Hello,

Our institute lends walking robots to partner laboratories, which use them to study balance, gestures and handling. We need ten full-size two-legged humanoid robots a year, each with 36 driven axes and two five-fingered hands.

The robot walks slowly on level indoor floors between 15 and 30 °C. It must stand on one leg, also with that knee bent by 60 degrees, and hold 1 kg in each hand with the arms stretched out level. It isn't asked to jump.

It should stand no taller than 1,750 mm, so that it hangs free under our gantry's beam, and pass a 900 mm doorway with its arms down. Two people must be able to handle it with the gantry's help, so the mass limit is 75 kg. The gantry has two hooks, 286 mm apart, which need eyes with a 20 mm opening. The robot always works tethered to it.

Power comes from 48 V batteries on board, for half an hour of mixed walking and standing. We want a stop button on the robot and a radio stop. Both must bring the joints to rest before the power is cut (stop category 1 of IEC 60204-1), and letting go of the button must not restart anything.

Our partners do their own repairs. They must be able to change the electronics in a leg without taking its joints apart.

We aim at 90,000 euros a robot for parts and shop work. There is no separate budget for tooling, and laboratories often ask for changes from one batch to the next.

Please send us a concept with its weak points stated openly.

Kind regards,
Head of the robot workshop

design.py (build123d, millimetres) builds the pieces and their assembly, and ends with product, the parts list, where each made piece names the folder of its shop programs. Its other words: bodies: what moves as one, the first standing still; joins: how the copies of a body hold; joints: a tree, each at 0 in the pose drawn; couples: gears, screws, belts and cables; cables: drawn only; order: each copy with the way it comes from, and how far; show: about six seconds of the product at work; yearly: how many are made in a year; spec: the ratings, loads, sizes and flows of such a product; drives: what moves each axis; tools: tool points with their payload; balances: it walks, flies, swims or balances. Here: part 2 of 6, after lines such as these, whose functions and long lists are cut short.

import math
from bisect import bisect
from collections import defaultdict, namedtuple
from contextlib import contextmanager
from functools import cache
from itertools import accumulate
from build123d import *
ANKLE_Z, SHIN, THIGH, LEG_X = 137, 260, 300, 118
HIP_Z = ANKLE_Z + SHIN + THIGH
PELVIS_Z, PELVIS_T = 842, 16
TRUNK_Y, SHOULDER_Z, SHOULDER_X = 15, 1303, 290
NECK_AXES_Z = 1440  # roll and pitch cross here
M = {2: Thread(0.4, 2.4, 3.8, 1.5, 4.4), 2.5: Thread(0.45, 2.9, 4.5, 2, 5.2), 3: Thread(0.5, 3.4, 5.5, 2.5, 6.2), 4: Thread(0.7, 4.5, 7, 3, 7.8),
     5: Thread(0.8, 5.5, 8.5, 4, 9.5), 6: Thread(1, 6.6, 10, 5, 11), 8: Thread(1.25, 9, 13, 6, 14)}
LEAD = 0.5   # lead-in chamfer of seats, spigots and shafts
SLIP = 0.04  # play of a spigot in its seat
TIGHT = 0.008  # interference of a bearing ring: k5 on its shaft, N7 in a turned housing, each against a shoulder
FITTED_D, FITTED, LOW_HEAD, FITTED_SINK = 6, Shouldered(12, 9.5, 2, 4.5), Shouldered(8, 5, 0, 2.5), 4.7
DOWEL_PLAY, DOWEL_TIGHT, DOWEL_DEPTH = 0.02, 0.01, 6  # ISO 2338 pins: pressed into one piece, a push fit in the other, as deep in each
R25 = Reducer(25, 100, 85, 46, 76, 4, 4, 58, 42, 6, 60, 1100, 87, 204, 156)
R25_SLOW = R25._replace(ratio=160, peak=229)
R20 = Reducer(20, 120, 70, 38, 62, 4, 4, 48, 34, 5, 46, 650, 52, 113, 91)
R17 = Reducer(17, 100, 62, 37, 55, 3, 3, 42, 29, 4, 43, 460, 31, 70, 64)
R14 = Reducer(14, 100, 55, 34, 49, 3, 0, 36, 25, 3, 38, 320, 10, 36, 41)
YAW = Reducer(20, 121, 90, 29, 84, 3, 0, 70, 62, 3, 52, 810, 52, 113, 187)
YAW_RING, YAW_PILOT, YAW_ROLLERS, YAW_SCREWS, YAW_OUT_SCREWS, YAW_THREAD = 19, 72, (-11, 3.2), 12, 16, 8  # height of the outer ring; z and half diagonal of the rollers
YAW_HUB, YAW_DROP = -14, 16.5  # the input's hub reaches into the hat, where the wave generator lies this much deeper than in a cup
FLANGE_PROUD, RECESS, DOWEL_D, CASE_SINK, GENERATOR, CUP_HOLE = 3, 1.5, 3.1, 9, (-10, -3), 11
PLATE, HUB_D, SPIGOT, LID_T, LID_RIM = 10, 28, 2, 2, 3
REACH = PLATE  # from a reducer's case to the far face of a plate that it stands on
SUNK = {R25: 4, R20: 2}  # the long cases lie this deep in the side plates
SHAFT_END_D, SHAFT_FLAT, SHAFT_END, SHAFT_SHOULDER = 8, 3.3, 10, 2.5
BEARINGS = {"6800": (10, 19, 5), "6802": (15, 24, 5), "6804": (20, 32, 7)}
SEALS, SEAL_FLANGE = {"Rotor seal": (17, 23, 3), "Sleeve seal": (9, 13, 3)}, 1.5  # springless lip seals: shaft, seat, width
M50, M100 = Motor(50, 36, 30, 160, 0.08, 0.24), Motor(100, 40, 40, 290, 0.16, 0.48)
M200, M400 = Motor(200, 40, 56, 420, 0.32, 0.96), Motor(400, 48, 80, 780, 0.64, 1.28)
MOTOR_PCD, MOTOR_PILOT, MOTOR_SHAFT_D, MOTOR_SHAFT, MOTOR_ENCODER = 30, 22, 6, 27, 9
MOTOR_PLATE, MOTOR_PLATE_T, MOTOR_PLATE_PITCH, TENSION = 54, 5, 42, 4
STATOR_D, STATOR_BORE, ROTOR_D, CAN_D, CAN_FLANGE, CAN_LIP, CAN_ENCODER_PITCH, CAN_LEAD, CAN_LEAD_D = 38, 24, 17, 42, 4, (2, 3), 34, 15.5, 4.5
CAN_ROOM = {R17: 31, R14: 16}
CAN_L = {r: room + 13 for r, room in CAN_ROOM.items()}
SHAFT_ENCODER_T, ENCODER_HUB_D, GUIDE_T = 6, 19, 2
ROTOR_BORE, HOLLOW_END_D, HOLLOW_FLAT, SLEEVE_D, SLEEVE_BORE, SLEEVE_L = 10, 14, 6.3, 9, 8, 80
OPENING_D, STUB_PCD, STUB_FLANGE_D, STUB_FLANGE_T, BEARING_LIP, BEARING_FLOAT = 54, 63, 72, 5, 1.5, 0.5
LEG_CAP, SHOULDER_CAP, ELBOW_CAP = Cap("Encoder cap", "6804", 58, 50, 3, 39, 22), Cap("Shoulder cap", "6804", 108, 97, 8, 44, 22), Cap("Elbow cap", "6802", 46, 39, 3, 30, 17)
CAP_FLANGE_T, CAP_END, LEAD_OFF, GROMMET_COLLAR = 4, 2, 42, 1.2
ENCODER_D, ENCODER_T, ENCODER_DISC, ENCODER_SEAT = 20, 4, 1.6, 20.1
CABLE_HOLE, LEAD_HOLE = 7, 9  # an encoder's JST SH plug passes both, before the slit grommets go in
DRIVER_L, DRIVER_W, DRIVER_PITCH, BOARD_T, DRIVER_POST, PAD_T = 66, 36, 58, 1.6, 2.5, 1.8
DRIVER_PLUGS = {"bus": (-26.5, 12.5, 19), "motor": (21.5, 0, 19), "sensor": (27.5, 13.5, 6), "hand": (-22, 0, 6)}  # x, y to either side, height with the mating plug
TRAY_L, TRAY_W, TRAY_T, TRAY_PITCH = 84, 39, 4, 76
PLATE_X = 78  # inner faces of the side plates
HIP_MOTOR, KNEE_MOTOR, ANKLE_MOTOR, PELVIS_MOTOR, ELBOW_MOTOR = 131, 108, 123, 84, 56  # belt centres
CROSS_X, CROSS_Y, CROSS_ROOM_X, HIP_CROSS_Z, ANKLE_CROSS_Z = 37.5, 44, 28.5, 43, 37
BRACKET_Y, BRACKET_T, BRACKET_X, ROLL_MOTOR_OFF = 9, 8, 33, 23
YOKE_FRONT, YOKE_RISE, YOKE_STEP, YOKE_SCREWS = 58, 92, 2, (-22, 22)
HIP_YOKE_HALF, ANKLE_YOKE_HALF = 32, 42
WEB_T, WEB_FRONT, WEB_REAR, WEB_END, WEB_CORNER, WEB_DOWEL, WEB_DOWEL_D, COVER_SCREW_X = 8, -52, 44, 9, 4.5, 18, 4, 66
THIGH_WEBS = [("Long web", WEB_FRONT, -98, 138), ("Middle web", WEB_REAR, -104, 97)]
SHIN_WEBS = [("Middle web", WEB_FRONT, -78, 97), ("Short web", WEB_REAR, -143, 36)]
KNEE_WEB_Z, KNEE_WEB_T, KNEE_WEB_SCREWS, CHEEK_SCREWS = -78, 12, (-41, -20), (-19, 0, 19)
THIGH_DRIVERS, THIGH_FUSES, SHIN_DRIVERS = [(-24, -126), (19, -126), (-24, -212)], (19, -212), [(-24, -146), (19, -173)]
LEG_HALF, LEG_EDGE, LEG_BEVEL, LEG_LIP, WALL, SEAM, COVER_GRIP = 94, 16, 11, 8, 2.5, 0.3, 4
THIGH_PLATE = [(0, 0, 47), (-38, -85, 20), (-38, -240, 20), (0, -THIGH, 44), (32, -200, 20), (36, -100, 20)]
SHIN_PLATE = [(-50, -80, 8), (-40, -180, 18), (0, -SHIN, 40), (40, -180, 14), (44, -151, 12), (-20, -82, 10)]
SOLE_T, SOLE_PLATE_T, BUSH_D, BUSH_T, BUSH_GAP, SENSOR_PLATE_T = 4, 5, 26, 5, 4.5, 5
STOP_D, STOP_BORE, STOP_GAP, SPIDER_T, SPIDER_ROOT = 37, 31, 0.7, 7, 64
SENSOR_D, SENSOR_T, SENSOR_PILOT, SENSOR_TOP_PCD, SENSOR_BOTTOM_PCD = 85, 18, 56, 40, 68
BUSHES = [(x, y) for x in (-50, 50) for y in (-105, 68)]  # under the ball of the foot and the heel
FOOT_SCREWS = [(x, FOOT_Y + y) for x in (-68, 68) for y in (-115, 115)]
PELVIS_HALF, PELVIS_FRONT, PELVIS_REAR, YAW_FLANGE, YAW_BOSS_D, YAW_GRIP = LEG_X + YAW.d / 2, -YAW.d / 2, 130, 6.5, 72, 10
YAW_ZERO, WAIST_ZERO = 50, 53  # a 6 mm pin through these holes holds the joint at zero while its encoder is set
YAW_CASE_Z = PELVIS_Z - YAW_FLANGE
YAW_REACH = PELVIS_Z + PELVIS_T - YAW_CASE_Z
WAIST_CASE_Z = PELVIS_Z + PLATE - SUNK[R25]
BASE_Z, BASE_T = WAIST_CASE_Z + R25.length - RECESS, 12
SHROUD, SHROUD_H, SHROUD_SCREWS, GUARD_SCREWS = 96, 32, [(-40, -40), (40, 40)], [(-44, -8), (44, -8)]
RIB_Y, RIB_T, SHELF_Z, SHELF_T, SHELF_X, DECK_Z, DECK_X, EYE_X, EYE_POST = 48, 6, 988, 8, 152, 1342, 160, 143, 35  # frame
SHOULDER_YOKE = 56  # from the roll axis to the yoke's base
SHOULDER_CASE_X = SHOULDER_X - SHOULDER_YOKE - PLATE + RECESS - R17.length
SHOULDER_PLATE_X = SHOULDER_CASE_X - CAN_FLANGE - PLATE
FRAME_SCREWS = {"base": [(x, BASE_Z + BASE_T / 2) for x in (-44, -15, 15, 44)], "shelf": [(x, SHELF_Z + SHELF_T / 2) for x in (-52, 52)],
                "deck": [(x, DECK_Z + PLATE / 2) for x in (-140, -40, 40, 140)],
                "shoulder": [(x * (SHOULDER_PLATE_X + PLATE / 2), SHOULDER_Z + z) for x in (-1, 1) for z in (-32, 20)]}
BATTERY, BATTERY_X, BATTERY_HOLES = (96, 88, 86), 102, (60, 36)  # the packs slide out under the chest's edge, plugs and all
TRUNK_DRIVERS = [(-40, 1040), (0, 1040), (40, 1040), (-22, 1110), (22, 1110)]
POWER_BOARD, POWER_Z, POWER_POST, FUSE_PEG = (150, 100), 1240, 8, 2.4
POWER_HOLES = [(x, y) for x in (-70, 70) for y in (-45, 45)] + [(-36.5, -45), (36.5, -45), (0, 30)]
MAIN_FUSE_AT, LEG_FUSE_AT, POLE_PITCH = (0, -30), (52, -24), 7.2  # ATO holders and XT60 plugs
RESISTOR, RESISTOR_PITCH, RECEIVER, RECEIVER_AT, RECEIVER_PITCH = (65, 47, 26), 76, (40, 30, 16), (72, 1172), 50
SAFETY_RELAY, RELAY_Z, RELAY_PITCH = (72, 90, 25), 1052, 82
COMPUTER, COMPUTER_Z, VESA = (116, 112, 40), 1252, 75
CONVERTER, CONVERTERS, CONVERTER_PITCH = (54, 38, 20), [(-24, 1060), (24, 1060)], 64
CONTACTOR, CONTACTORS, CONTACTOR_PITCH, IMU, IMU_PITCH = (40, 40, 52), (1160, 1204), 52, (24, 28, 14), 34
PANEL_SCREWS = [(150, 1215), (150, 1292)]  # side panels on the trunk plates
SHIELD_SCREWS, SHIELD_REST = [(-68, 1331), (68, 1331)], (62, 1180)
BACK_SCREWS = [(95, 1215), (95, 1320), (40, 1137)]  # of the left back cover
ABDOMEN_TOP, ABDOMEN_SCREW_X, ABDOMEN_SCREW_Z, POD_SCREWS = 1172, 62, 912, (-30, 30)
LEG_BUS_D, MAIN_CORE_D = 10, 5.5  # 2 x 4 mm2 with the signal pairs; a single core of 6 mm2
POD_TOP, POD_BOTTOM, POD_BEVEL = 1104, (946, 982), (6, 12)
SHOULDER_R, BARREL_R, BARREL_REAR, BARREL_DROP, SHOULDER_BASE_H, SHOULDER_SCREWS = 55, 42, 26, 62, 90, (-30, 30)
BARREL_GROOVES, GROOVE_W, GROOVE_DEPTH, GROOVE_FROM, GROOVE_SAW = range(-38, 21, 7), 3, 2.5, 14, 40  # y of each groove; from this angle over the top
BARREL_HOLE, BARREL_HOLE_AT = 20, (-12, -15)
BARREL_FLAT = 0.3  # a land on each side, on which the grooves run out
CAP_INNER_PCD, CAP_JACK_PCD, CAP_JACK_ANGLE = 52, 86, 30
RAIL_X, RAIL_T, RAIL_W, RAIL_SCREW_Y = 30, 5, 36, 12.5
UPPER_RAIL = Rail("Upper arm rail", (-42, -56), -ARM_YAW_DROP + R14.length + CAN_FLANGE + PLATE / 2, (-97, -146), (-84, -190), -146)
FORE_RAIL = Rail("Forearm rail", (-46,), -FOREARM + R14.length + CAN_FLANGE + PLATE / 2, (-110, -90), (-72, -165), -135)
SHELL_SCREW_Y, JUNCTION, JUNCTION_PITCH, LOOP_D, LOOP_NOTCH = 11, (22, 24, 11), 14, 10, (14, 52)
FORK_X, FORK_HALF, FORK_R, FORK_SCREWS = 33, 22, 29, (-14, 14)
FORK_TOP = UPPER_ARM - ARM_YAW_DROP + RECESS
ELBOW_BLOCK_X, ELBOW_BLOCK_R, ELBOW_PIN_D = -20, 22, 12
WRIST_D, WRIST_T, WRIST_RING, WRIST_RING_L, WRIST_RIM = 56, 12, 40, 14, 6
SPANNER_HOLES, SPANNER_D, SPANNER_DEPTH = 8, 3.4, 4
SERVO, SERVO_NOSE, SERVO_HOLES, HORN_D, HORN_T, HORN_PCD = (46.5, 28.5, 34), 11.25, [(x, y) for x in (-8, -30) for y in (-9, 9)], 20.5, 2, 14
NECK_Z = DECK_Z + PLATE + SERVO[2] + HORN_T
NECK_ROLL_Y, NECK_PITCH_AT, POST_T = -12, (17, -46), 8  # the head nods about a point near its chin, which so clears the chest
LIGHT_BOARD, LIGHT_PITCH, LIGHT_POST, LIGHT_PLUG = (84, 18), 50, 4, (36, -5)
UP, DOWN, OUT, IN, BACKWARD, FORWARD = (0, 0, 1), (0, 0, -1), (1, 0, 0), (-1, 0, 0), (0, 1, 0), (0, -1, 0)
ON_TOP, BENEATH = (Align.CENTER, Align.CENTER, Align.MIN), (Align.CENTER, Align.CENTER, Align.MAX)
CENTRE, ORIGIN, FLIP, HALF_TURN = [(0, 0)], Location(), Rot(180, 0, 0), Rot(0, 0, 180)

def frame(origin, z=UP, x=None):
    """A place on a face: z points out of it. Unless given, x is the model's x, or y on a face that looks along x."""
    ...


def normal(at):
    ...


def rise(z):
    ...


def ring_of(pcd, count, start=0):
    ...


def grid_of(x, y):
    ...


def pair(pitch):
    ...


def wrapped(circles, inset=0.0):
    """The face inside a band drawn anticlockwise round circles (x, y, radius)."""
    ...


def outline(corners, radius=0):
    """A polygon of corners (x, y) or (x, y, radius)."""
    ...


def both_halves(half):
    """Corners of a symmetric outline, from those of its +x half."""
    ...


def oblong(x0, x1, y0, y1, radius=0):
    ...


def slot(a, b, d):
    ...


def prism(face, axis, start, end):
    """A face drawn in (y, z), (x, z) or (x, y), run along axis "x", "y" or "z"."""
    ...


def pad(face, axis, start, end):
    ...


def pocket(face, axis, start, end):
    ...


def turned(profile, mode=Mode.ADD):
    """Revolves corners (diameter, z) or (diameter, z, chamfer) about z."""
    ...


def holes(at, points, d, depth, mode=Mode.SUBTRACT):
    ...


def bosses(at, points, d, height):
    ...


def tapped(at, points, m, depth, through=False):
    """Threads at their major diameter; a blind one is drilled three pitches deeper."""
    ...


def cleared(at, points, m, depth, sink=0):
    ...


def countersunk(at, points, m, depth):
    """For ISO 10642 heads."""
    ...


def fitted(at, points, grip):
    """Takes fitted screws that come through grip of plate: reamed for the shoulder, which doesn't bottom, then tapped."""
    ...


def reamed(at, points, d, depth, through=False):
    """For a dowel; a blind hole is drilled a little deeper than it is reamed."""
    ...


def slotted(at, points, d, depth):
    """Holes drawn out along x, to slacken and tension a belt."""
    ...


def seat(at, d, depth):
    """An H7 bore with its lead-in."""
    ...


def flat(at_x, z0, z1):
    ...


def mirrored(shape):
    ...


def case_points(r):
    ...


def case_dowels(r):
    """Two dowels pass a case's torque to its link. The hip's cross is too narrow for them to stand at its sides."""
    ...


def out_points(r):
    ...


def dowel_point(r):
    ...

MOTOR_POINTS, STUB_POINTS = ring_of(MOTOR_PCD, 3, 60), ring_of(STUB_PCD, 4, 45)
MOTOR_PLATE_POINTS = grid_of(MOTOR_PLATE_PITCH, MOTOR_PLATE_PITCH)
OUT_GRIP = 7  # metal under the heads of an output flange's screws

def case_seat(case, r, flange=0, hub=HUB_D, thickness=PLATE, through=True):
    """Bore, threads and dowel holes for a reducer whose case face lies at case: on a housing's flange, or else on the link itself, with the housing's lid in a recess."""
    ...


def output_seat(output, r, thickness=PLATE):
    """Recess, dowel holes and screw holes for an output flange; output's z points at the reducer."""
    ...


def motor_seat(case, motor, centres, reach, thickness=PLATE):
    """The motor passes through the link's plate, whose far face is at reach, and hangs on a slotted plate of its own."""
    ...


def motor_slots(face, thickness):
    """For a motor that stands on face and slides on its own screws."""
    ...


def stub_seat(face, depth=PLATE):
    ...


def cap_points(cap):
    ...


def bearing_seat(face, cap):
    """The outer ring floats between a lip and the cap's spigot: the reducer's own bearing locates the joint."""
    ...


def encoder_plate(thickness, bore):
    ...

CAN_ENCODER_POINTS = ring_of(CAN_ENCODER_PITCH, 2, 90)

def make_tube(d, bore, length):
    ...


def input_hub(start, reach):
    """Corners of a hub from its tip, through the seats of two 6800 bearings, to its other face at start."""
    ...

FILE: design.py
def make_yaw_housing():
    """Its spigot centres the reducer, whose screws pass through its flange into the pelvis."""
    pilot, hub = YAW_PILOT - SLIP, HUB_D - SLIP
    with BuildPart() as housing:
        turned([*input_hub(YAW_HUB, YAW_REACH), (hub, YAW_HUB, LEAD), (hub, -SPIGOT), (pilot, -SPIGOT, LEAD), (pilot, 0), (YAW.d, 0, LEAD), (YAW.d, YAW_FLANGE, LEAD), (hub, YAW_FLANGE)])
        flange_holes(YAW, YAW_FLANGE)
    return housing.part


def flange_holes(r, thickness):
    cleared(rise(thickness), case_points(r), r.case_m, thickness)
    if r.dowel:
        reamed(rise(thickness), case_dowels(r), r.dowel + DOWEL_PLAY, thickness, through=True)


def input_shaft(start, reach, drop=0):
    low, high = (z - drop for z in GENERATOR)
    journal, shoulder = BEARINGS["6800"][0] + TIGHT, reach + SHAFT_SHOULDER
    with BuildPart() as shaft:
        turned([(0, low), (SHAFT_END_D - 0.02, low, LEAD), (SHAFT_END_D - 0.02, high), (12.5, high), (12.5, start), (journal, start), (journal, shoulder, 0.3), (SHAFT_END_D - 0.02, shoulder),
                (SHAFT_END_D - 0.02, shoulder + SHAFT_END, LEAD), (0, shoulder + SHAFT_END)])
        flat(SHAFT_FLAT, low, high)
        flat(SHAFT_FLAT, shoulder, shoulder + SHAFT_END)
        tapped(rise(shoulder + SHAFT_END), CENTRE, 4, 7.5)
    return shaft.part


def make_input_shaft():
    return input_shaft(-SPIGOT, REACH)


def make_yaw_shaft():
    return input_shaft(YAW_HUB, YAW_REACH, YAW_DROP)


def motor_housing(r):
    """A can for a frameless stator, with two 6802 bearings in its floor. Its lip centres it on the reducer's case, and it clamps the seal plate there.
    The stator's flying lead is threaded through the floor, sealed in with silicone, and then gets its plugs."""
    _, ring, width = BEARINGS["6802"]
    outside, room, length, rim, lip = ring - TIGHT, CAN_ROOM[r], CAN_L[r], r.d + 2 * CAN_LIP[0], -CAN_LIP[1]
    with BuildPart() as can:
        turned([(STATOR_D + SLIP, SEAL_FLANGE, LEAD), (r.bore + 2 * LID_RIM, SEAL_FLANGE), (r.bore + 2 * LID_RIM, 0), (r.d + SLIP, 0), (r.d + SLIP, lip, LEAD), (rim, lip, LEAD), (rim, CAN_FLANGE, LEAD), (CAN_D - SLIP, CAN_FLANGE), (CAN_D - SLIP, length, LEAD),
                (outside, length, LEAD), (outside, length - width), (ring - 3, length - width), (ring - 3, room + width), (outside, room + width), (outside, room, LEAD),
                (STATOR_D - 2, room), (STATOR_D - 2, room - 2), (STATOR_D + SLIP, room - 2)])
        flange_holes(r, CAN_FLANGE)
        tapped(rise(length), CAN_ENCODER_POINTS, 2.5, 5)
        holes(rise(length), [(CAN_LEAD, 0)], CAN_LEAD_D, length - room)
    return can.part


def make_motor_housing_17():
    return motor_housing(R17)


def make_motor_housing_14():
    return motor_housing(R14)


def seal_plate(r):
    """Keeps a direct drive's grease in the reducer: it lies on the case's O-ring, and carries the lip seal in which the rotor shaft runs."""
    shaft, outside, width = SEALS["Rotor seal"]
    lid = r.bore + 2 * LID_RIM - 0.4
    with BuildPart() as plate:
        turned([(outside, -SPIGOT, 0.3), (r.bore - SLIP, -SPIGOT, LEAD), (r.bore - SLIP, 0), (lid, 0), (lid, SEAL_FLANGE, 0.3), (shaft + 3, SEAL_FLANGE), (shaft + 3, width - SPIGOT), (outside, width - SPIGOT)])
    return plate.part


def make_seal_plate_17():
    return seal_plate(R17)


def make_seal_plate_14():
    return seal_plate(R14)


def rotor_end(r):
    return CAN_L[r] + SHAFT_ENCODER_T - 1


def rotor_shaft(r, end_d, at_x, bore):
    """bore lists the corners of its inside, from the encoder's end on."""
    low, high = GENERATOR
    journal, room = BEARINGS["6802"][0] + TIGHT, CAN_ROOM[r]
    with BuildPart() as shaft:
        turned([(end_d - 0.02, low, LEAD), (end_d - 0.02, high), (ROTOR_D - SLIP, high, LEAD), (ROTOR_D - SLIP, room, 0.3), (journal, room), (journal, rotor_end(r), 0.3), *bore])
        flat(at_x, low, high)
    return shaft.part


def blind_shaft(r):
    """Bored for lightness, and shut toward the grease."""
    return rotor_shaft(r, SHAFT_END_D, SHAFT_FLAT, [(ROTOR_BORE, rotor_end(r)), (ROTOR_BORE, 2), (0, 2), (0, GENERATOR[0])])


def make_rotor_shaft_17():
    return blind_shaft(R17)


def make_arm_yaw_shaft():
    return blind_shaft(R14)


def make_rotor_shaft_14():
    """Hollow: at the wrist the hand's lead passes through it, plug and all, in a sleeve that keeps it off the spinning bore. A lip seal in its end runs on that sleeve."""
    (_, outside, width), end = SEALS["Sleeve seal"], rotor_end(R14)
    return rotor_shaft(R14, HOLLOW_END_D, HOLLOW_FLAT, [(outside, end, 0.3), (outside, end - width), (ROTOR_BORE, end - width), (ROTOR_BORE, GENERATOR[0])])


def make_sleeve_guide():
    """Lies on the encoder, and holds the sleeve's free end in the middle of the rotor shaft."""
    with BuildPart() as guide:
        encoder_plate(GUIDE_T, SLEEVE_D + 0.3)
    return guide.part


def make_motor_plate():
    with BuildPart() as plate:
        pad(oblong(-MOTOR_PLATE / 2, MOTOR_PLATE / 2, -MOTOR_PLATE / 2, MOTOR_PLATE / 2, 6), "z", 0, MOTOR_PLATE_T)
        holes(rise(MOTOR_PLATE_T), CENTRE, MOTOR_PILOT + 0.1, MOTOR_PLATE_T)
        cleared(rise(MOTOR_PLATE_T), MOTOR_POINTS, 3, MOTOR_PLATE_T)
        slotted(rise(MOTOR_PLATE_T), MOTOR_PLATE_POINTS, M[4].clear, MOTOR_PLATE_T)
    return plate.part


def axle_end(cap, plate):
    """Corners of an axle from its shoulder, through the bearing in a plate that begins at plate, to the magnet under the cap's encoder."""
    bore, outside, width = BEARINGS[cap.bearing]
    start, shoulder, tip = plate + BEARING_LIP, bore + 0.3 * (outside - bore), plate + PLATE + cap.length - CAP_END - ENCODER_T - 1.5
    return [(shoulder, start), (bore + TIGHT, start), (bore + TIGHT, start + width + 1, LEAD), (11, start + width + 1), (11, tip, LEAD), (6.1, tip), (6.1, tip - 3), (0, tip - 3)]


def stub_axle(length):
    """Closes the opening through which the output screws are driven."""
    end = axle_end(LEG_CAP, length)
    with BuildPart() as stub:
        turned([(0, -3), (OPENING_D - SLIP, -3, LEAD), (OPENING_D - SLIP, 0), (STUB_FLANGE_D, 0, LEAD), (STUB_FLANGE_D, STUB_FLANGE_T, LEAD), (34, STUB_FLANGE_T), (end[0][0], length - 3), *end])
        cleared(rise(STUB_FLANGE_T), STUB_POINTS, 4, STUB_FLANGE_T)
    return stub.part


def make_pitch_axle():
    return stub_axle(PLATE_X - CROSS_X)


def make_roll_axle():
    return stub_axle(YOKE_FRONT - CROSS_Y)


def make_elbow_axle():
    end = axle_end(ELBOW_CAP, FORK_X + ELBOW_BLOCK_X)
    with BuildPart() as axle:
        turned([(0, -12), (ELBOW_PIN_D - SLIP, -12, LEAD), (ELBOW_PIN_D - SLIP, 0), (end[0][0], 0), *end])
    return axle.part


def cap_gland(cap):
    return frame((-cap.cup_d / 2, 0, cap.length - 6), IN)


def encoder_cap(cap):
    """A recess in its floor, turned true with the spigot's bore, centres the encoder over the magnet. In the elbow's cap the bore itself does."""
    _, outside, width = BEARINGS[cap.bearing]
    spigot, bore, floor = BEARING_LIP + width + BEARING_FLOAT - PLATE, outside - 3.5, cap.length - CAP_END
    recess = [(bore, floor)] if cap is ELBOW_CAP else [(ENCODER_SEAT, floor), (ENCODER_SEAT, floor - ENCODER_DISC, 0.3), (bore, floor - ENCODER_DISC)]
    with BuildPart() as lid:
        turned([(bore, spigot), (outside - SLIP, spigot, LEAD), (outside - SLIP, 0), (cap.flange_d, 0), (cap.flange_d, CAP_FLANGE_T, 1), (cap.cup_d, CAP_FLANGE_T), (cap.cup_d, cap.length, 1.5),
                (0, cap.length), (0, floor), *recess])
        cleared(rise(CAP_FLANGE_T), cap_points(cap), 3, CAP_FLANGE_T)
        if cap is SHOULDER_CAP:
            tapped(rise(CAP_FLANGE_T), ring_of(CAP_JACK_PCD, 2, CAP_JACK_ANGLE), 4, CAP_FLANGE_T, through=True)  # to jack it off
        holes(cap_gland(cap), CENTRE, CABLE_HOLE, (cap.cup_d - ENCODER_D) / 2 + 2)
    return lid.part


def make_encoder_cap():
    return encoder_cap(LEG_CAP)


def make_shoulder_cap():
    return encoder_cap(SHOULDER_CAP)


def make_elbow_cap():
    return encoder_cap(ELBOW_CAP)


def board(length, width, points):
    with BuildPart() as blank:
        pad(oblong(-length / 2, length / 2, -width / 2, width / 2, 2), "z", 0, BOARD_T)
        holes(rise(BOARD_T), points, 3.2, BOARD_T)
    return blank.part


def make_driver_board():
    return board(DRIVER_L, DRIVER_W, pair(DRIVER_PITCH))


def make_thermal_pad():
    """Takes the bridge's heat from the transistors' backs. It is cut away round the board's spacers, the plugs' pins and the converter."""
    motor_x = DRIVER_PLUGS["motor"][0]
    with BuildPart() as sheet:
        pad(oblong(-DRIVER_L / 2, DRIVER_L / 2, -DRIVER_W / 2, DRIVER_W / 2, 2), "z", 0, PAD_T)
        for way in (-1, 1):
            pocket(slot((way * DRIVER_PITCH / 2, 0), (way * DRIVER_L, 0), 7), "z", 0, PAD_T)
            pocket(oblong(-DRIVER_L, -3, *sorted((way * 8, way * DRIVER_W)), 2), "z", 0, PAD_T)
        pocket(slot((motor_x, -5), (motor_x, 5), 4), "z", 0, PAD_T)
    return sheet.part


def make_driver_tray():
    """Carries a leg's driver in a window of the inner plate, and comes out with it while the joints stay together."""
    with BuildPart() as tray:
        pad(oblong(-TRAY_L / 2, TRAY_L / 2, -TRAY_W / 2, TRAY_W / 2, 10), "z", -TRAY_T, 0)
        tapped(ORIGIN, pair(DRIVER_PITCH), 3, TRAY_T, through=True)
        cleared(ORIGIN, pair(TRAY_PITCH), 3, TRAY_T)
    return tray.part


def make_power_board():
    with BuildPart() as blank:
        add(board(*POWER_BOARD, POWER_HOLES))
        holes(rise(BOARD_T), [MAIN_FUSE_AT, *both_halves([LEG_FUSE_AT])], FUSE_PEG, BOARD_T)
    return blank.part


def make_thigh_fuse_board():
    return board(DRIVER_L, DRIVER_W, pair(DRIVER_PITCH))


def make_light_board():
    return board(*LIGHT_BOARD, pair(LIGHT_PITCH))


# ---------------------------------------------------------------- Legs
def pitch_drive(r, z=0):
    """The case of a pitch joint's reducer; its x looks along the link."""
    return frame((PLATE_X + SUNK[r], 0, z), OUT, UP if z else DOWN)


HIP_DRIVE, KNEE_DRIVE, ANKLE_DRIVE = pitch_drive(R25), pitch_drive(R25, -THIGH), pitch_drive(R20, -SHIN)
ROLL_DRIVE = frame((0, CROSS_Y, 0), FORWARD, DOWN)


def output_of(case, r):
    return case * rise(-r.length)


def side_face(way):
    """The outer face of the outer (1) or inner (-1) side plate, on which (y, z) is at (y, way * z)."""
    return frame((way * (PLATE_X + PLATE), 0, 0), (way, 0, 0))


def web_screws(webs):
    return [(y, top - drop) for _, y, top, height in webs for drop in (WEB_CORNER, height - WEB_CORNER) + (height / 2,) * (height > 60)]


def driver_face(y, z):
    """The inner face of a driver's tray, which lies in a pocket of the inner plate."""
    return frame((-PLATE_X - PLATE / 2, y, z), OUT, UP)


def driver_windows(places):
    for at in (driver_face(*place) * rise(PLATE / 2) for place in places):
        add(at * prism(oblong(-DRIVER_L / 2 - 1, DRIVER_L / 2 + 1, -DRIVER_W / 2 - 1, DRIVER_W / 2 + 1, 3.5), "z", -PLATE, 0), mode=Mode.SUBTRACT)
        tapped(at, pair(TRAY_PITCH), 3, PLATE / 2, through=True)


def support_face(z):
    return frame((-PLATE_X - PLATE, 0, z), IN, UP if z else DOWN) * Rot(0, 0, 180)


def lead_hole(z):
    """Where the lead of that axis' encoder enters the link, in the floor of a pocket."""
    return support_face(z) * Pos(-LEAD_OFF, 0, -PLATE / 2)


KNEE_WEB_POINTS = [(y, KNEE_WEB_Z - KNEE_WEB_T / 2) for y in KNEE_WEB_SCREWS]


def side_plate(circles, webs, way, pockets):
    pad(wrapped(circles), "x", way * PLATE_X, way * (PLATE_X + PLATE))
    for corners in pockets:
        pocket(outline(corners, 5.5), "x", way * (PLATE_X + PLATE / 2), way * (PLATE_X + PLATE))
    cleared(side_face(way), [(y, way * z) for y, z in web_screws(webs)], 4, PLATE, 4.4)
    reamed(side_face(way), [(y, way * (top - WEB_DOWEL)) for _, y, top, _ in webs], WEB_DOWEL_D + DOWEL_PLAY, PLATE, through=True)
    if webs is SHIN_WEBS:
        for d, depth in ((FITTED_D, PLATE), (11, FITTED_SINK)):
            holes(side_face(way), [(y, way * z) for y, z in KNEE_WEB_POINTS], d, depth)


@cache
def make_thigh_outer_plate_left():
    with BuildPart() as plate:
        side_plate(THIGH_PLATE, THIGH_WEBS, 1, [[(4, -50), (40, -40), (42, -98), (4, -98)], [(-4, -50), (-42, -40), (-44, -98), (-4, -98)], [(-42, -224), (38, -224), (36, -248), (-42, -248)],
                                                [(-44, -106), (-31, -106), (-31, -216), (-44, -216)]])
        for case, motor, centres in ((HIP_DRIVE, M200, HIP_MOTOR), (KNEE_DRIVE, M400, KNEE_MOTOR)):
            case_seat(case, R25)
            motor_seat(case, motor, centres, PLATE - SUNK[R25])
    return plate.part


@cache
def make_thigh_inner_plate_left():
    with BuildPart() as plate:
        side_plate(THIGH_PLATE, THIGH_WEBS, -1, [[(-40, -36), (40, -36), (42, -76), (-44, -76)], [(-44, -82), (39, -82), (39, -266), (-44, -266)]])
        for z in (0, -THIGH):
            bearing_seat(support_face(z), LEG_CAP)
            holes(lead_hole(z), CENTRE, LEAD_HOLE, PLATE / 2)
        driver_windows(THIGH_DRIVERS + [THIGH_FUSES])
    return plate.part


@cache
def make_shin_outer_plate_left():
    with BuildPart() as plate:
        side_plate(SHIN_PLATE, SHIN_WEBS, 1, [[(4, -178), (42, -178), (34, -218), (4, -218)], [(-4, -178), (-48, -178), (-38, -218), (-4, -218)]])
        case_seat(ANKLE_DRIVE, R20)
        motor_seat(ANKLE_DRIVE, M200, ANKLE_MOTOR, PLATE - SUNK[R20])
    return plate.part


@cache
def make_shin_inner_plate_left():
    with BuildPart() as plate:
        side_plate(SHIN_PLATE, SHIN_WEBS, -1, [[(-44, -96), (0, -96), (39, -136), (39, -228), (-38, -228), (-44, -196)]])
        bearing_seat(support_face(-SHIN), LEG_CAP)
        holes(lead_hole(-SHIN), CENTRE, LEAD_HOLE, PLATE / 2)
        driver_windows(SHIN_DRIVERS)
    return plate.part


def make_thigh_outer_plate_right():
    return mirrored(make_thigh_outer_plate_left())


def make_thigh_inner_plate_right():
    return mirrored(make_thigh_inner_plate_left())


def make_shin_outer_plate_right():
    return mirrored(make_shin_outer_plate_left())


def make_shin_inner_plate_right():
    return mirrored(make_shin_inner_plate_left())


WEB_TIES = [(x, KNEE_WEB_Z - KNEE_WEB_T / 2 - SHIN_WEBS[0][2]) for x in (-18, 18)]


def web_dowel(way):
    return frame((way * PLATE_X, 0, -WEB_DOWEL), (way, 0, 0))


def web(height, rows):
    """Origin at the middle of its top edge. Its windows let cables and cooling air through. Its two dowels stand in line, and align the side plates' bearings."""
    face = frame((0, -WEB_T / 2, 0), FORWARD)
    with BuildPart() as plate:
        pad(oblong(-PLATE_X, PLATE_X, -height, 0), "y", -WEB_T / 2, WEB_T / 2)
        tall = (height - 18 + 6) / rows - 6
        for k in range(rows):
            for x0, x1 in ((-56, -3), (3, 56)):
                pocket(oblong(x0, x1, -12 - k * (tall + 6) - tall, -12 - k * (tall + 6), 5.5), "y", -WEB_T, WEB_T)
        tapped(face, web_points(0, height), 3, WEB_T, through=True)
        for way in (-1, 1):
            tapped(frame((way * PLATE_X, 0, 0), (way, 0, 0)), [(y, way * z) for y, z in web_screws([("", 0, 0, height)])], 4, 8)
            reamed(web_dowel(way), CENTRE, WEB_DOWEL_D - DOWEL_TIGHT, DOWEL_DEPTH)
        if height == SHIN_WEBS[0][3]:
            cleared(face, WEB_TIES, 4, WEB_T)
    return plate.part


def make_long_web():
    return web(THIGH_WEBS[0][3], 3)


def make_middle_web():
    return web(SHIN_WEBS[0][3], 2)


def make_short_web():
    return web(SHIN_WEBS[1][3], 1)


CHEEK_POINTS = [(x * (CROSS_X - PLATE / 2), y) for x in (-1, 1) for y in CHEEK_SCREWS]


def make_knee_web():
    front, bottom = WEB_FRONT + WEB_T / 2, KNEE_WEB_Z - KNEE_WEB_T
    with BuildPart() as plate:
        pad(outline(both_halves([(PLATE_X, front, 0), (PLATE_X, -14, 0), (50, -14, 6), (42, 29, 6)])), "z", bottom, KNEE_WEB_Z)
        pocket(oblong(-20, 20, -28, 18, 9), "z", bottom, KNEE_WEB_Z)
        cleared(frame((0, 0, bottom), DOWN), CHEEK_POINTS, 5, KNEE_WEB_T, 5.2)
        tapped(frame((0, front, SHIN_WEBS[0][2]), FORWARD), WEB_TIES, 4, 9.5)
        for way in (-1, 1):
            fitted(frame((way * PLATE_X, 0, 0), (way, 0, 0)), [(y, way * z) for y, z in KNEE_WEB_POINTS], PLATE - FITTED_SINK)
    return plate.part


def cheek(way):
    pad(wrapped([(0, 0, 37), (-27, KNEE_WEB_Z + 2, 2), (27, KNEE_WEB_Z + 2, 2)]), "x", way * (CROSS_X - PLATE), way * CROSS_X)
    pocket(oblong(-20, 20, -60, -40, 6), "x", -50, 50)
    tapped(frame((way * (CROSS_X - PLATE / 2), 0, KNEE_WEB_Z), DOWN), [(0, y) for y in CHEEK_SCREWS], 5, 10.5)


def make_knee_drive_cheek():
    with BuildPart() as plate:
        cheek(1)
        output_seat(rise(THIGH) * output_of(KNEE_DRIVE, R25), R25)
    return plate.part


PITCH_STUB, ROLL_STUB = frame((-CROSS_X, 0, 0), IN, UP), frame((0, -CROSS_Y, 0), FORWARD, UP)


def make_knee_axle_cheek():
    with BuildPart() as plate:
        cheek(-1)
        stub_seat(PITCH_STUB)
    return plate.part


BRACKET_POINTS = [(x, BRACKET_Y + BRACKET_T / 2) for x in (-BRACKET_X, BRACKET_X)]


def cross(pitch, roll, half):
    """A square tube: the pitch reducer's output on one side, the roll reducer behind, and an axle opposite each."""
    output = output_of(pitch_drive(pitch), pitch)
    face = output.position.X + RECESS
    with BuildPart() as tube:
        pad(oblong(-CROSS_X, face, -CROSS_Y, CROSS_Y, 2), "z", -half, half)
        pocket(oblong(-CROSS_ROOM_X, CROSS_ROOM_X, PLATE - CROSS_Y, CROSS_Y - PLATE, 7.5), "z", -half, half)
        output_seat(output, pitch, face - CROSS_ROOM_X)
        case_seat(ROLL_DRIVE, roll, through=False)
        stub_seat(PITCH_STUB, CROSS_X - CROSS_ROOM_X + 1)
        stub_seat(ROLL_STUB, PLATE + 4)
        for way in (-1, 1):
            tapped(frame((0, 0, way * half), (0, 0, way)), [(x, way * y) for x, y in BRACKET_POINTS], 4, 8)
    return tube.part


def make_hip_cross():
    return cross(R25, R25_SLOW, HIP_CROSS_Z)


def make_ankle_cross():
    return cross(R20, R17, ANKLE_CROSS_Z)


BRACKET_MOTOR = frame((0, BRACKET_Y, -ROLL_MOTOR_OFF), BACKWARD, DOWN)


def make_roll_bracket():
    """Hangs from the cross, whose face is z = 0."""
    with BuildPart() as bracket:
        pad(outline(both_halves([(CROSS_X, 0, 0), (CROSS_X, -8, 0), (22, -8, 3.5), (22, -ROLL_MOTOR_OFF - 22, 14)])), "y", BRACKET_Y, BRACKET_Y + BRACKET_T)
        motor_slots(BRACKET_MOTOR, BRACKET_T)
        slotted(BRACKET_MOTOR * rise(BRACKET_T), MOTOR_POINTS, M[3].sink, 3)
        cleared(ORIGIN, BRACKET_POINTS, 4, 8)
    return bracket.part


YOKE_TOP = YOKE_RISE + PLATE
YOKE_POINTS = [(x, YOKE_RISE + PLATE / 2) for x in YOKE_SCREWS]
YOKE_BEARING = frame((0, -YOKE_FRONT - PLATE, 0), FORWARD, UP)


def yoke_rear(roll):
    return CROSS_Y + roll.length - RECESS


def yoke_plate(y, way, radius, half, hole=M[5].clear):
    """A plate whose inner face is at y, with a crossed truss and a step for the bridge."""
    pad(wrapped([(0, 0, radius), (half - 2, YOKE_TOP - 2, 2), (2 - half, YOKE_TOP - 2, 2)]), "y", y, y + way * PLATE)
    pocket(oblong(-60, 60, YOKE_RISE, YOKE_TOP + 1), "y", y, y + way * YOKE_STEP)
    low, high, wide, middle, bar = 45, 87, 25, 66, 4
    for corners in ([(bar - wide, high), (wide - bar, high), (0, middle + bar)], [(bar - wide, low), (wide - bar, low), (0, middle - bar)],
                    [(wide, low + bar), (wide, high - bar), (bar, middle)], [(-wide, low + bar), (-wide, high - bar), (-bar, middle)]):
        pocket(outline(corners, 1.7), "y", y, y + way * PLATE)
    holes(frame((0, y + way * PLATE, 0), (0, way, 0)), [(x, -way * z) for x, z in YOKE_POINTS], hole, PLATE)


def yoke_front(half):
    with BuildPart() as plate:
        yoke_plate(-YOKE_FRONT, -1, 31.5, half)
        bearing_seat(YOKE_BEARING, LEG_CAP)
    return plate.part


def yoke_back(roll, half):
    """The hip's carries more torque than friction would hold, and is fitted to its bridge."""
    with BuildPart() as plate:
        yoke_plate(yoke_rear(roll), 1, roll.flange_d / 2 + 7, half, FITTED_D if roll is R25_SLOW else M[5].clear)
        output_seat(output_of(ROLL_DRIVE, roll), roll)
    return plate.part


def make_hip_yoke_front():
    return yoke_front(HIP_YOKE_HALF)


def make_hip_yoke_rear():
    return yoke_back(R25_SLOW, HIP_YOKE_HALF)


def make_ankle_yoke_front():
    return yoke_front(ANKLE_YOKE_HALF)


def make_ankle_yoke_rear():
    return yoke_back(R17, ANKLE_YOKE_HALF)


def bridge_ends(roll):
    return -YOKE_FRONT - YOKE_STEP, yoke_rear(roll) + YOKE_STEP


def bridge_plan(roll, half):
    return oblong(-half, half, *bridge_ends(roll))


def bridge(roll, plan):
    pad(plan, "z", YOKE_RISE, YOKE_TOP)
    for y, way in zip(bridge_ends(roll), (-1, 1)):
        end, points = frame((0, y, 0), (0, way, 0)), [(x, -way * z) for x, z in YOKE_POINTS]
        if roll is R25_SLOW and way > 0:
            fitted(end, points, PLATE - YOKE_STEP)
        else:
            tapped(end, points, 5, 10)


YAW_DRIVE = frame((LEG_X, 0, YAW_CASE_Z), UP, BACKWARD)

YAW_OUTPUT = Pos(-LEG_X, 0, -HIP_Z) * output_of(YAW_DRIVE, YAW)


def make_hip_bridge():
    """Its boss carries the yaw reducer's output ring, on a spigot that closes the gear."""
    height = YAW_OUTPUT.position.Z - YOKE_RISE
    with BuildSketch(mode=Mode.PRIVATE) as plan:
        add(bridge_plan(R25_SLOW, HIP_YOKE_HALF))
        Circle(YAW_BOSS_D / 2 + 1)
        fillet([v for v in plan.vertices() if abs(v.Y) < YAW_BOSS_D / 2 and abs(abs(v.X) - HIP_YOKE_HALF) < 0.01], 12)
    with BuildPart() as plate:
        bridge(R25_SLOW, plan.face())
        bosses(rise(YOKE_RISE), CENTRE, YAW_BOSS_D, height)
        bosses(YAW_OUTPUT, CENTRE, YAW.bore - SLIP, SPIGOT)
        chamfer(plate.edges().group_by(Axis.Z)[-1], LEAD)
        holes(YAW_OUTPUT * rise(SPIGOT), CENTRE, YAW.bore - 8, SPIGOT + height - PLATE)
        cleared(rise(YOKE_RISE) * FLIP, out_points(YAW), YAW.out_m, height, height - YAW_GRIP)
        holes(rise(YOKE_TOP), [(0, YAW_ZERO)], FITTED_D, PLATE)
    return plate.part


def make_ankle_base():
    with BuildPart() as plate:
        bridge(R17, bridge_plan(R17, ANKLE_YOKE_HALF))
        pocket(oblong(-14, 14, 38, 64, 6), "z", YOKE_RISE, YOKE_TOP)
        seat(rise(YOKE_TOP), SENSOR_PILOT, RECESS)
        cleared(frame((0, 0, YOKE_RISE), DOWN), ring_of(SENSOR_TOP_PCD, 4, 45), 5, PLATE, 3)
    return plate.part


SENSOR_PLATE_Z = SOLE_T + SOLE_PLATE_T + BUSH_GAP


def make_sole():
    with BuildPart() as sole:
        pad(foot_outline(2), "z", 0, SOLE_T)
        holes(rise(SOLE_T), FOOT_SCREWS, 9, SOLE_T)
        holes(rise(SOLE_T), BUSHES, 12, SOLE_T)
    return sole.part


def make_sole_plate():
    """Hangs on four shoulder screws, and slides up them against the bushes when the foot lands."""
    with BuildPart() as plate:
        pad(foot_outline(WALL + 0.5), "z", 0, SOLE_PLATE_T)
        for x0, x1 in ((-56, -4), (4, 56)):
            pocket(oblong(x0, x1, -78, 42, 9), "z", 2, SOLE_PLATE_T)
        holes(rise(SOLE_PLATE_T), BUSHES, FITTED_D + 0.2, SOLE_PLATE_T)
        sink = SOLE_PLATE_T + BUSH_GAP - LOW_HEAD.shoulder
        holes(rise(sink), BUSHES, 11, sink)
        cleared(rise(SOLE_PLATE_T), FOOT_SCREWS, 3, SOLE_PLATE_T)
    return plate.part


def make_foot_bush():
    """50 Shore A, squeezed by a tenth, at which each holds 170 N. On one leg the front pair is squeezed 15 % at the ankle's rated torque and 22 % at its peak."""
    return make_tube(BUSH_D, 7, BUSH_T)


def make_sensor_plate():
    """Four arms reach out to the bushes. A ring round each lands on the sole plate when the rubber is squeezed by 24 %."""
    under, rim = SENSOR_PLATE_T - SPIDER_T, STOP_GAP - BUSH_GAP
    with BuildSketch(mode=Mode.PRIVATE) as spider:
        Circle(SENSOR_D / 2 + 1.5)
        add([wrapped([(0, 0, SPIDER_ROOT / 2), (x, y, STOP_D / 2 + 1.5)]) for x, y in BUSHES])
        fillet([v for v in spider.vertices() if math.hypot(v.X, v.Y) < SENSOR_D - 10], 9)
    with BuildPart() as plate:
        pad(spider.face(), "z", under, SENSOR_PLATE_T)
        bosses(rise(rim), BUSHES, STOP_D, under - rim)
        holes(ORIGIN, BUSHES, STOP_BORE, -rim)
        countersunk(rise(under) * FLIP, ring_of(SENSOR_BOTTOM_PCD, 4), 5, SPIDER_T)
        tapped(rise(SENSOR_PLATE_T), BUSHES, 5, SENSOR_PLATE_T, through=True)
    return plate.part


# ---------------------------------------------------------------- Pelvis and trunk
WAIST_DRIVE = frame((0, TRUNK_Y, WAIST_CASE_Z), DOWN, BACKWARD)
WAIST_OUTPUT = Pos(0, -TRUNK_Y, 0) * output_of(WAIST_DRIVE, R25)
PELVIS_TOP, PELVIS_UNDER = Pos(0, TRUNK_Y, PELVIS_Z + PELVIS_T), frame((0, TRUNK_Y, PELVIS_Z), DOWN)
# P-clips take the pull of the cables that leave the trunk: cable's diameter, and place of the left one
CLIPS = {"leg": (LEG_BUS_D, frame((52, 20, BASE_Z + BASE_T), UP, FORWARD)), "yaw": (6, frame((52, -30, BASE_Z + BASE_T), UP, OUT)),
         "pelvis": (6, frame((146, 50, PELVIS_Z), DOWN, BACKWARD)), "arm": (LOOP_D, frame((152, 41, DECK_Z), DOWN, OUT))}


def clip_threads(*names, depth=7.5, through=False):
    for _, at in map(CLIPS.get, names):
        x, y, z = at.position
        tapped(frame((0, y, z), normal(at)), pair(2 * x), 4, depth, through)


def make_pelvis_plate():
    with BuildPart() as plate:
        pad(outline(both_halves([(PELVIS_HALF, PELVIS_FRONT, 22), (PELVIS_HALF, PELVIS_REAR, 22)])), "z", PELVIS_Z, PELVIS_Z + PELVIS_T)
        case_seat(WAIST_DRIVE, R25)
        motor_seat(WAIST_DRIVE, M100, PELVIS_MOTOR, PLATE - SUNK[R25], PELVIS_T)
        for way in (-1, 1):
            case = Pos((way - 1) * LEG_X, 0, 0) * YAW_DRIVE
            case_seat(case, YAW, flange=YAW_FLANGE, thickness=PELVIS_T)
            motor_seat(case, M100, PELVIS_MOTOR, YAW_REACH, PELVIS_T)
            pocket(oblong(*sorted((way * 36, way * 84)), 68, 118, 9), "z", PELVIS_Z, PELVIS_Z + PELVIS_T)
        holes(rise(PELVIS_Z + PELVIS_T), [(-LEG_X, YAW_ZERO), (LEG_X, YAW_ZERO), (WAIST_ZERO, TRUNK_Y)], FITTED_D, PELVIS_T)
        tapped(PELVIS_TOP, SHROUD_SCREWS, 3, 7)
        tapped(PELVIS_UNDER, [(x, -y) for x, y in GUARD_SCREWS], 3, 7)
        clip_threads("pelvis")
    return plate.part


def rib_threads(points):
    for way in (-1, 1):
        tapped(frame((0, way * RIB_Y, 0), (0, way, 0)), on_rib(way, points), 4, 9.5)


def make_trunk_base():
    with BuildPart() as plate:
        pad(oblong(-58, 58, -RIB_Y, RIB_Y), "z", BASE_Z, BASE_Z + BASE_T)
        output_seat(WAIST_OUTPUT, R25, BASE_T)
        holes(rise(BASE_Z + BASE_T), [(WAIST_ZERO, 0)], FITTED_D, BASE_T)
        rib_threads(FRAME_SCREWS["base"])
        clip_threads("leg", "yaw", depth=BASE_T, through=True)
    return plate.part


BATTERY_POINTS = grid_of(2 * BATTERY_X + BATTERY_HOLES[0], BATTERY_HOLES[1])  # the packs' outer threads, which a key reaches once the pods are off


def make_battery_shelf():
    with BuildPart() as plate:
        pad(oblong(-SHELF_X, SHELF_X, -RIB_Y, RIB_Y, 3), "z", SHELF_Z, SHELF_Z + SHELF_T)
        for way in (-1, 1):
            pocket(oblong(way * BATTERY_X - 20, way * BATTERY_X + 20, -34, 34, 9), "z", SHELF_Z, SHELF_Z + SHELF_T)
            pocket(oblong(-40, 40, *sorted((way * 20, way * 40)), 9), "z", SHELF_Z, SHELF_Z + SHELF_T)
            tapped(frame((way * SHELF_X, 0, SHELF_Z + SHELF_T / 2), (way, 0, 0)), [(y, 0) for y in POD_SCREWS], 3, 7)
        cleared(rise(SHELF_Z + SHELF_T), BATTERY_POINTS, 5, SHELF_T)
        tapped(rise(SHELF_Z + SHELF_T), pair(IMU_PITCH), 3, SHELF_T, through=True)
        rib_threads(FRAME_SCREWS["shelf"])
    return plate.part


NECK_YAW_SERVO = frame((0, 0, NECK_Z), UP, FORWARD)


def servo_back(servo):
    return servo * rise(-HORN_T - SERVO[2]) * FLIP


def make_trunk_deck():
    with BuildPart() as plate:
        pad(oblong(-DECK_X, DECK_X, -RIB_Y, RIB_Y), "z", DECK_Z, DECK_Z + PLATE)
        for way in (-1, 1):
            pocket(oblong(*sorted((way * 26, way * 124)), -32, 32, 9), "z", DECK_Z, DECK_Z + PLATE)
        cleared(rise(DECK_Z + PLATE), pair(2 * EYE_X), 8, PLATE)
        cleared(servo_back(NECK_YAW_SERVO) * rise(PLATE), SERVO_HOLES, 2.5, PLATE, 3)
        rib_threads(FRAME_SCREWS["deck"])
        clip_threads("arm", depth=PLATE, through=True)
    return plate.part


def make_eye_post():
    """Tapped M8 from both ends."""
    with BuildPart() as post:
        turned([(8, 0), (22, 0, LEAD), (22, EYE_POST, LEAD), (8, EYE_POST), (8, EYE_POST - 15.5), (6.8, EYE_POST - 15.5), (6.8, 15.5), (8, 15.5)])
    return post.part


SHOULDER_DRIVE = frame((SHOULDER_CASE_X, 0, SHOULDER_Z), IN, BACKWARD)


def make_shoulder_plate():
    with BuildPart() as plate:
        pad(oblong(-RIB_Y, RIB_Y, SHOULDER_Z - 42, SHOULDER_Z + 33), "x", SHOULDER_PLATE_X, SHOULDER_PLATE_X + PLATE)
        case_seat(SHOULDER_DRIVE, R17, CAN_FLANGE, CAN_D)
        rib_threads([p for p in FRAME_SCREWS["shoulder"] if p[0] > 0])
    return plate.part


def rib_place(way, x, z):
    return frame((x, way * (RIB_Y + RIB_T), z), (0, way, 0), UP)


def trunk_plate(way):
    y, edge = way * RIB_Y, SHOULDER_PLATE_X + PLATE
    face = rib_face(way)
    pad(outline(both_halves([(58, BASE_Z, 4), (76, 1110, 40), (164, 1200, 20), (edge + 1, 1256, 12), (edge + 1, 1334, 8), (170, DECK_Z + PLATE, 8)])), "y", y, y + way * RIB_T)
    windows = [oblong(-42, 42, 926, 978, 10), oblong(-50, 50, 1304, 1332, 10)]
    windows += [outline([(s * 76, 1232), (s * 134, 1232), (s * 134, 1304), (s * 76, 1304)], 10) for s in (-1, 1)]
    for window in windows:
        pocket(window, "y", y, y + way * RIB_T)
    cleared(face, on_rib(way, sum(FRAME_SCREWS.values(), [])), 4, RIB_T)
    covers = [(s * x, z) for s in (-1, 1) for x, z in PANEL_SCREWS + [(30, ABDOMEN_SCREW_Z), (ABDOMEN_SCREW_X, ABDOMEN_TOP if way < 0 else POD_TOP + 8)]]
    tapped(face, on_rib(way, covers + (SHIELD_SCREWS if way < 0 else both_halves(BACK_SCREWS))), 4, RIB_T, through=True)


def make_trunk_front_plate():
    with BuildPart() as plate:
        trunk_plate(-1)
        for place in TRUNK_DRIVERS:
            tapped(rib_place(-1, *place), pair(DRIVER_PITCH), 3, RIB_T, through=True)
        tapped(rib_face(-1) * Pos(0, POWER_Z), POWER_HOLES + pair(RESISTOR_PITCH), 3, RIB_T, through=True)
        pocket(oblong(-44, 44, 1150, 1188, 10), "y", -RIB_Y, -RIB_Y - RIB_T)
    return plate.part


def make_trunk_rear_plate():
    with BuildPart() as plate:
        trunk_plate(1)
        for place in CONVERTERS:
            tapped(rib_place(1, *place), pair(CONVERTER_PITCH), 3, RIB_T, through=True)
        tapped(rib_place(1, *RECEIVER_AT), pair(RECEIVER_PITCH), 3, RIB_T, through=True)
        cleared(rib_face(1) * Pos(0, -COMPUTER_Z), grid_of(VESA, VESA), 4, RIB_T)
        for z in CONTACTORS:
            tapped(rib_face(1) * Pos(0, -z), pair(CONTACTOR_PITCH), 4, RIB_T, through=True)
        tapped(rib_place(1, 0, RELAY_Z), pair(RELAY_PITCH), 3, RIB_T, through=True)
        pocket(oblong(-44, 44, 1106, 1130, 10), "y", RIB_Y, RIB_Y + RIB_T)
    return plate.part


# ---------------------------------------------------------------- Arms
SHOULDER_OUTPUT = Pos(-SHOULDER_X, 0, -SHOULDER_Z) * output_of(SHOULDER_DRIVE, R17)
BARREL_DRIVE = frame((0, BARREL_REAR + CAN_FLANGE, 0), FORWARD, OUT)
SHOULDER_REAR = BARREL_REAR + CAN_FLANGE + R17.length - RECESS
SHOULDER_POINTS = [(-SHOULDER_YOKE - PLATE / 2, z) for z in SHOULDER_SCREWS]


def make_shoulder_base():
    front, rear = -YOKE_FRONT - YOKE_STEP, SHOULDER_REAR + YOKE_STEP
    with BuildPart() as plate:
        pad(oblong(front, rear, -SHOULDER_BASE_H / 2, SHOULDER_BASE_H / 2), "x", -SHOULDER_YOKE - PLATE, -SHOULDER_YOKE)
        output_seat(SHOULDER_OUTPUT, R17)
        for y, way in ((front, -1), (rear, 1)):
            tapped(frame((0, y, 0), (0, way, 0)), SHOULDER_POINTS, 5, 10)
            pocket(oblong(*sorted((way * 28, way * 44)), -20, 20, 6), "x", -SHOULDER_YOKE - PLATE, -SHOULDER_YOKE)
    return plate.part


def shoulder_cheek(y, way):
    corner = -SHOULDER_YOKE - PLATE + 3
    pad(wrapped([(0, 0, SHOULDER_R), (corner, SHOULDER_R - 4, 3), (corner, 4 - SHOULDER_R, 3)]), "y", y, y + way * PLATE)
    pocket(oblong(-80, -SHOULDER_YOKE, -60, 60), "y", y, y + way * YOKE_STEP)
    cleared(frame((0, y + way * PLATE, 0), (0, way, 0)), SHOULDER_POINTS, 5, PLATE)


def make_shoulder_front_cheek():
    with BuildPart() as plate:
        shoulder_cheek(-YOKE_FRONT, -1)
        bearing_seat(YOKE_BEARING, SHOULDER_CAP)
        holes(YOKE_BEARING, ring_of(64, 6), 22, PLATE)
    return plate.part


def make_shoulder_rear_cheek():
    with BuildPart() as plate:
        shoulder_cheek(SHOULDER_REAR, 1)
        output_seat(output_of(BARREL_DRIVE, R17), R17)
        holes(frame((0, SHOULDER_REAR + PLATE, 0), BACKWARD), ring_of(76, 6, 30), 20, PLATE)
    return plate.part


RAIL_POINTS = pair(2 * RAIL_SCREW_Y)


def rail_threads(*rows):
    for way in (-1, 1):
        tapped(frame((way * RAIL_X, 0, 0), (way, 0, 0)), [(y, way * z) for y, _ in RAIL_POINTS for z in rows], 4, 8.5)


def keyhole(radius, half, end, blend):
    """A round head with a neck that runs to y = end."""
    with BuildSketch(mode=Mode.PRIVATE) as sketch:
        Circle(radius)
        add(oblong(-half, half, *sorted((0, end))))
        fillet([v for v in sketch.vertices() if abs(abs(v.X) - half) < 0.01 and abs(v.Y) < abs(end) - 1], blend)
    return sketch.face()


def groove_arc():
    """The path of the saw's centre over the shoulder barrel."""
    return Edge.make_circle(BARREL_R - GROOVE_DEPTH + GROOVE_SAW / 2, start_angle=GROOVE_FROM, end_angle=180 - GROOVE_FROM)


def make_shoulder_barrel():
    """The head of the upper arm; the roll motor lies in it, and the ribs between its sawn grooves cool it."""
    with BuildSketch(mode=Mode.PRIVATE) as groove:
        SlotArc(groove_arc(), GROOVE_SAW)
    with BuildPart() as barrel:
        pad(keyhole(BARREL_R, RAIL_X, -BARREL_DROP, 9) & oblong(BARREL_FLAT - BARREL_R, BARREL_R - BARREL_FLAT, -BARREL_DROP, 2 * BARREL_R), "y", -CROSS_Y, BARREL_REAR)
        add([prism(groove.face(), "y", y - GROOVE_W / 2, y + GROOVE_W / 2) for y in BARREL_GROOVES], mode=Mode.SUBTRACT)
        seat(ROLL_STUB, OPENING_D, CROSS_Y + BARREL_REAR - 14)
        tapped(ROLL_STUB, STUB_POINTS, 4, 8.5)
        case_seat(BARREL_DRIVE, R17, CAN_FLANGE, CAN_D, thickness=14, through=False)
        holes(frame((0, -26, -BARREL_DROP), DOWN), CENTRE, 18, BARREL_DROP - 22)
        holes(frame((BARREL_R, *BARREL_HOLE_AT), OUT), CENTRE, BARREL_HOLE, 2 * BARREL_R)  # the encoder's lead enters here
        rail_threads(*UPPER_RAIL.top)
    return barrel.part


def rail(r):
    with BuildPart() as bar:
        pad(oblong(-RAIL_W / 2, RAIL_W / 2, r.bottom - PLATE / 2, r.top[0] + 7, 2), "x", RAIL_X, RAIL_X + RAIL_T)
        face = frame((RAIL_X + RAIL_T, 0, 0), OUT)
        cleared(face, [(y, z) for y, _ in RAIL_POINTS for z in (*r.top, r.bottom)], 4, RAIL_T)
        tapped(face, [(y, z) for y in (-SHELL_SCREW_Y, SHELL_SCREW_Y) for z in r.shell] + [(0, z + v) for z in r.boards for v, _ in pair(DRIVER_PITCH)], 3, RAIL_T, through=True)
        countersunk(frame((RAIL_X, 0, r.junction), IN), pair(JUNCTION_PITCH), 3, RAIL_T)
    return bar.part


def make_upper_arm_rail():
    return rail(UPPER_RAIL)


def make_forearm_rail():
    return rail(FORE_RAIL)


CARRIER_DRIVE = rise(-PLATE / 2 - CAN_FLANGE)


def make_arm_carrier():
    """Joins the rails' lower ends, and carries the drive that turns what follows."""
    with BuildPart() as plate:
        pad(oblong(-RAIL_X, RAIL_X, -28, 28, 9), "z", -PLATE / 2, PLATE / 2)
        case_seat(CARRIER_DRIVE, R14, CAN_FLANGE, CAN_D)
        rail_threads(0)
    return plate.part


ELBOW_DRIVE = frame((FORK_X, 0, 0), OUT, UP)
ELBOW_MOTOR_FACE = ELBOW_DRIVE * Pos(ELBOW_MOTOR, 0, REACH - MOTOR_PLATE_T)
ELBOW_MOTOR_TURN = Rot(0, 0, -120)  # on its three screws, so that its socket looks rearward and down
ELBOW_BEARING, FORK_OUTPUT = frame((-FORK_X - PLATE, 0, 0), IN, DOWN), rise(FORK_TOP - RECESS)
FORK_POINTS = [(y, FORK_TOP - PLATE / 2) for y in FORK_SCREWS]


def make_elbow_bridge():
    with BuildPart() as plate:
        pad(oblong(-FORK_X - YOKE_STEP, FORK_X + YOKE_STEP, -FORK_HALF, FORK_HALF), "z", FORK_TOP - PLATE, FORK_TOP)
        output_seat(FORK_OUTPUT, R14)
        for way in (-1, 1):
            tapped(frame((way * (FORK_X + YOKE_STEP), 0, 0), (way, 0, 0)), [(y, way * z) for y, z in FORK_POINTS], 4, 9.5)
    return plate.part


def fork_plate(way):
    pad(keyhole(FORK_R, FORK_HALF, FORK_TOP, 9), "x", way * FORK_X, way * (FORK_X + PLATE))
    pocket(oblong(-40, 40, FORK_TOP - PLATE, FORK_TOP + 1), "x", way * FORK_X, way * (FORK_X + YOKE_STEP))
    cleared(frame((way * (FORK_X + PLATE), 0, 0), (way, 0, 0)), [(y, way * z) for y, z in FORK_POINTS], 4, PLATE)


def make_elbow_outer_plate():
    with BuildPart() as plate:
        fork_plate(1)
        case_seat(ELBOW_DRIVE, R14)
        slotted(ELBOW_MOTOR_FACE, CENTRE, M50.d + 1, PLATE - MOTOR_PLATE_T)
        motor_slots(ELBOW_MOTOR_FACE, MOTOR_PLATE_T)
    return plate.part


def make_elbow_inner_plate():
    with BuildPart() as plate:
        fork_plate(-1)
        bearing_seat(ELBOW_BEARING, ELBOW_CAP)
        pocket(oblong(-14, 14, 32, 76, 6), "x", -FORK_X, -FORK_X - PLATE)
    return plate.part


ELBOW_STUB = frame((ELBOW_BLOCK_X, 0, 0), IN, UP)


def make_elbow_block():
    output = output_of(ELBOW_DRIVE, R14)
    face, foot = output.position.X + RECESS, FORE_RAIL.top[0] - 8
    with BuildPart() as block:
        pad(keyhole(ELBOW_BLOCK_R, RAIL_W / 2, foot, 9), "x", ELBOW_BLOCK_X, face)
        pad(oblong(-RAIL_W / 2, RAIL_W / 2, foot, FORE_RAIL.top[0] + 10), "x", -RAIL_X, RAIL_X)
        output_seat(output, R14, face - ELBOW_BLOCK_X)
        seat(ELBOW_STUB, ELBOW_PIN_D, 14)
        rail_threads(*FORE_RAIL.top)
    return block.part


def spanner_holes():
    """Round the wrist's rim, where a pin spanner holds it while its screws are tightened."""
    return [Rot(0, 0, 360 * (k + 0.5) / SPANNER_HOLES) * frame((WRIST_D / 2, 0, -WRIST_RIM / 2), OUT) for k in range(SPANNER_HOLES)]


def make_wrist_flange():
    with BuildPart() as flange:
        turned([(SLEEVE_D + 0.1, 0), (R14.flange_d, 0), (R14.flange_d, RECESS, LEAD), (WRIST_D, RECESS, LEAD), (WRIST_D, -WRIST_RIM, LEAD), (49, -WRIST_RIM), (49, -WRIST_T, LEAD), (WRIST_RING, -WRIST_T),
                (WRIST_RING, -WRIST_T - WRIST_RING_L, LEAD), (32, -WRIST_T - WRIST_RING_L), (32, -OUT_GRIP), (SLEEVE_D + 0.1, -OUT_GRIP)])
        holes(ORIGIN, dowel_point(R14), DOWEL_D, 4)
        cleared(ORIGIN, out_points(R14), R14.out_m, OUT_GRIP)
        for face in WRIST_SCREWS:
            tapped(face * rise(-3), CENTRE, 3, 5, through=True)
        for face in spanner_holes():
            holes(face, CENTRE, SPANNER_D, SPANNER_DEPTH)
            with Locations(face * rise(-SPANNER_DEPTH)):
                Cone(0, SPANNER_D / 2, 0.3 * SPANNER_D, align=BENEATH, mode=Mode.SUBTRACT)
    return flange.part


# ---------------------------------------------------------------- Neck
NECK_ROLL_SERVO = frame((0, NECK_ROLL_Y, NECK_AXES_Z), FORWARD, UP)
NECK_PITCH_SERVO = frame((*NECK_PITCH_AT, NECK_AXES_Z), OUT, DOWN)
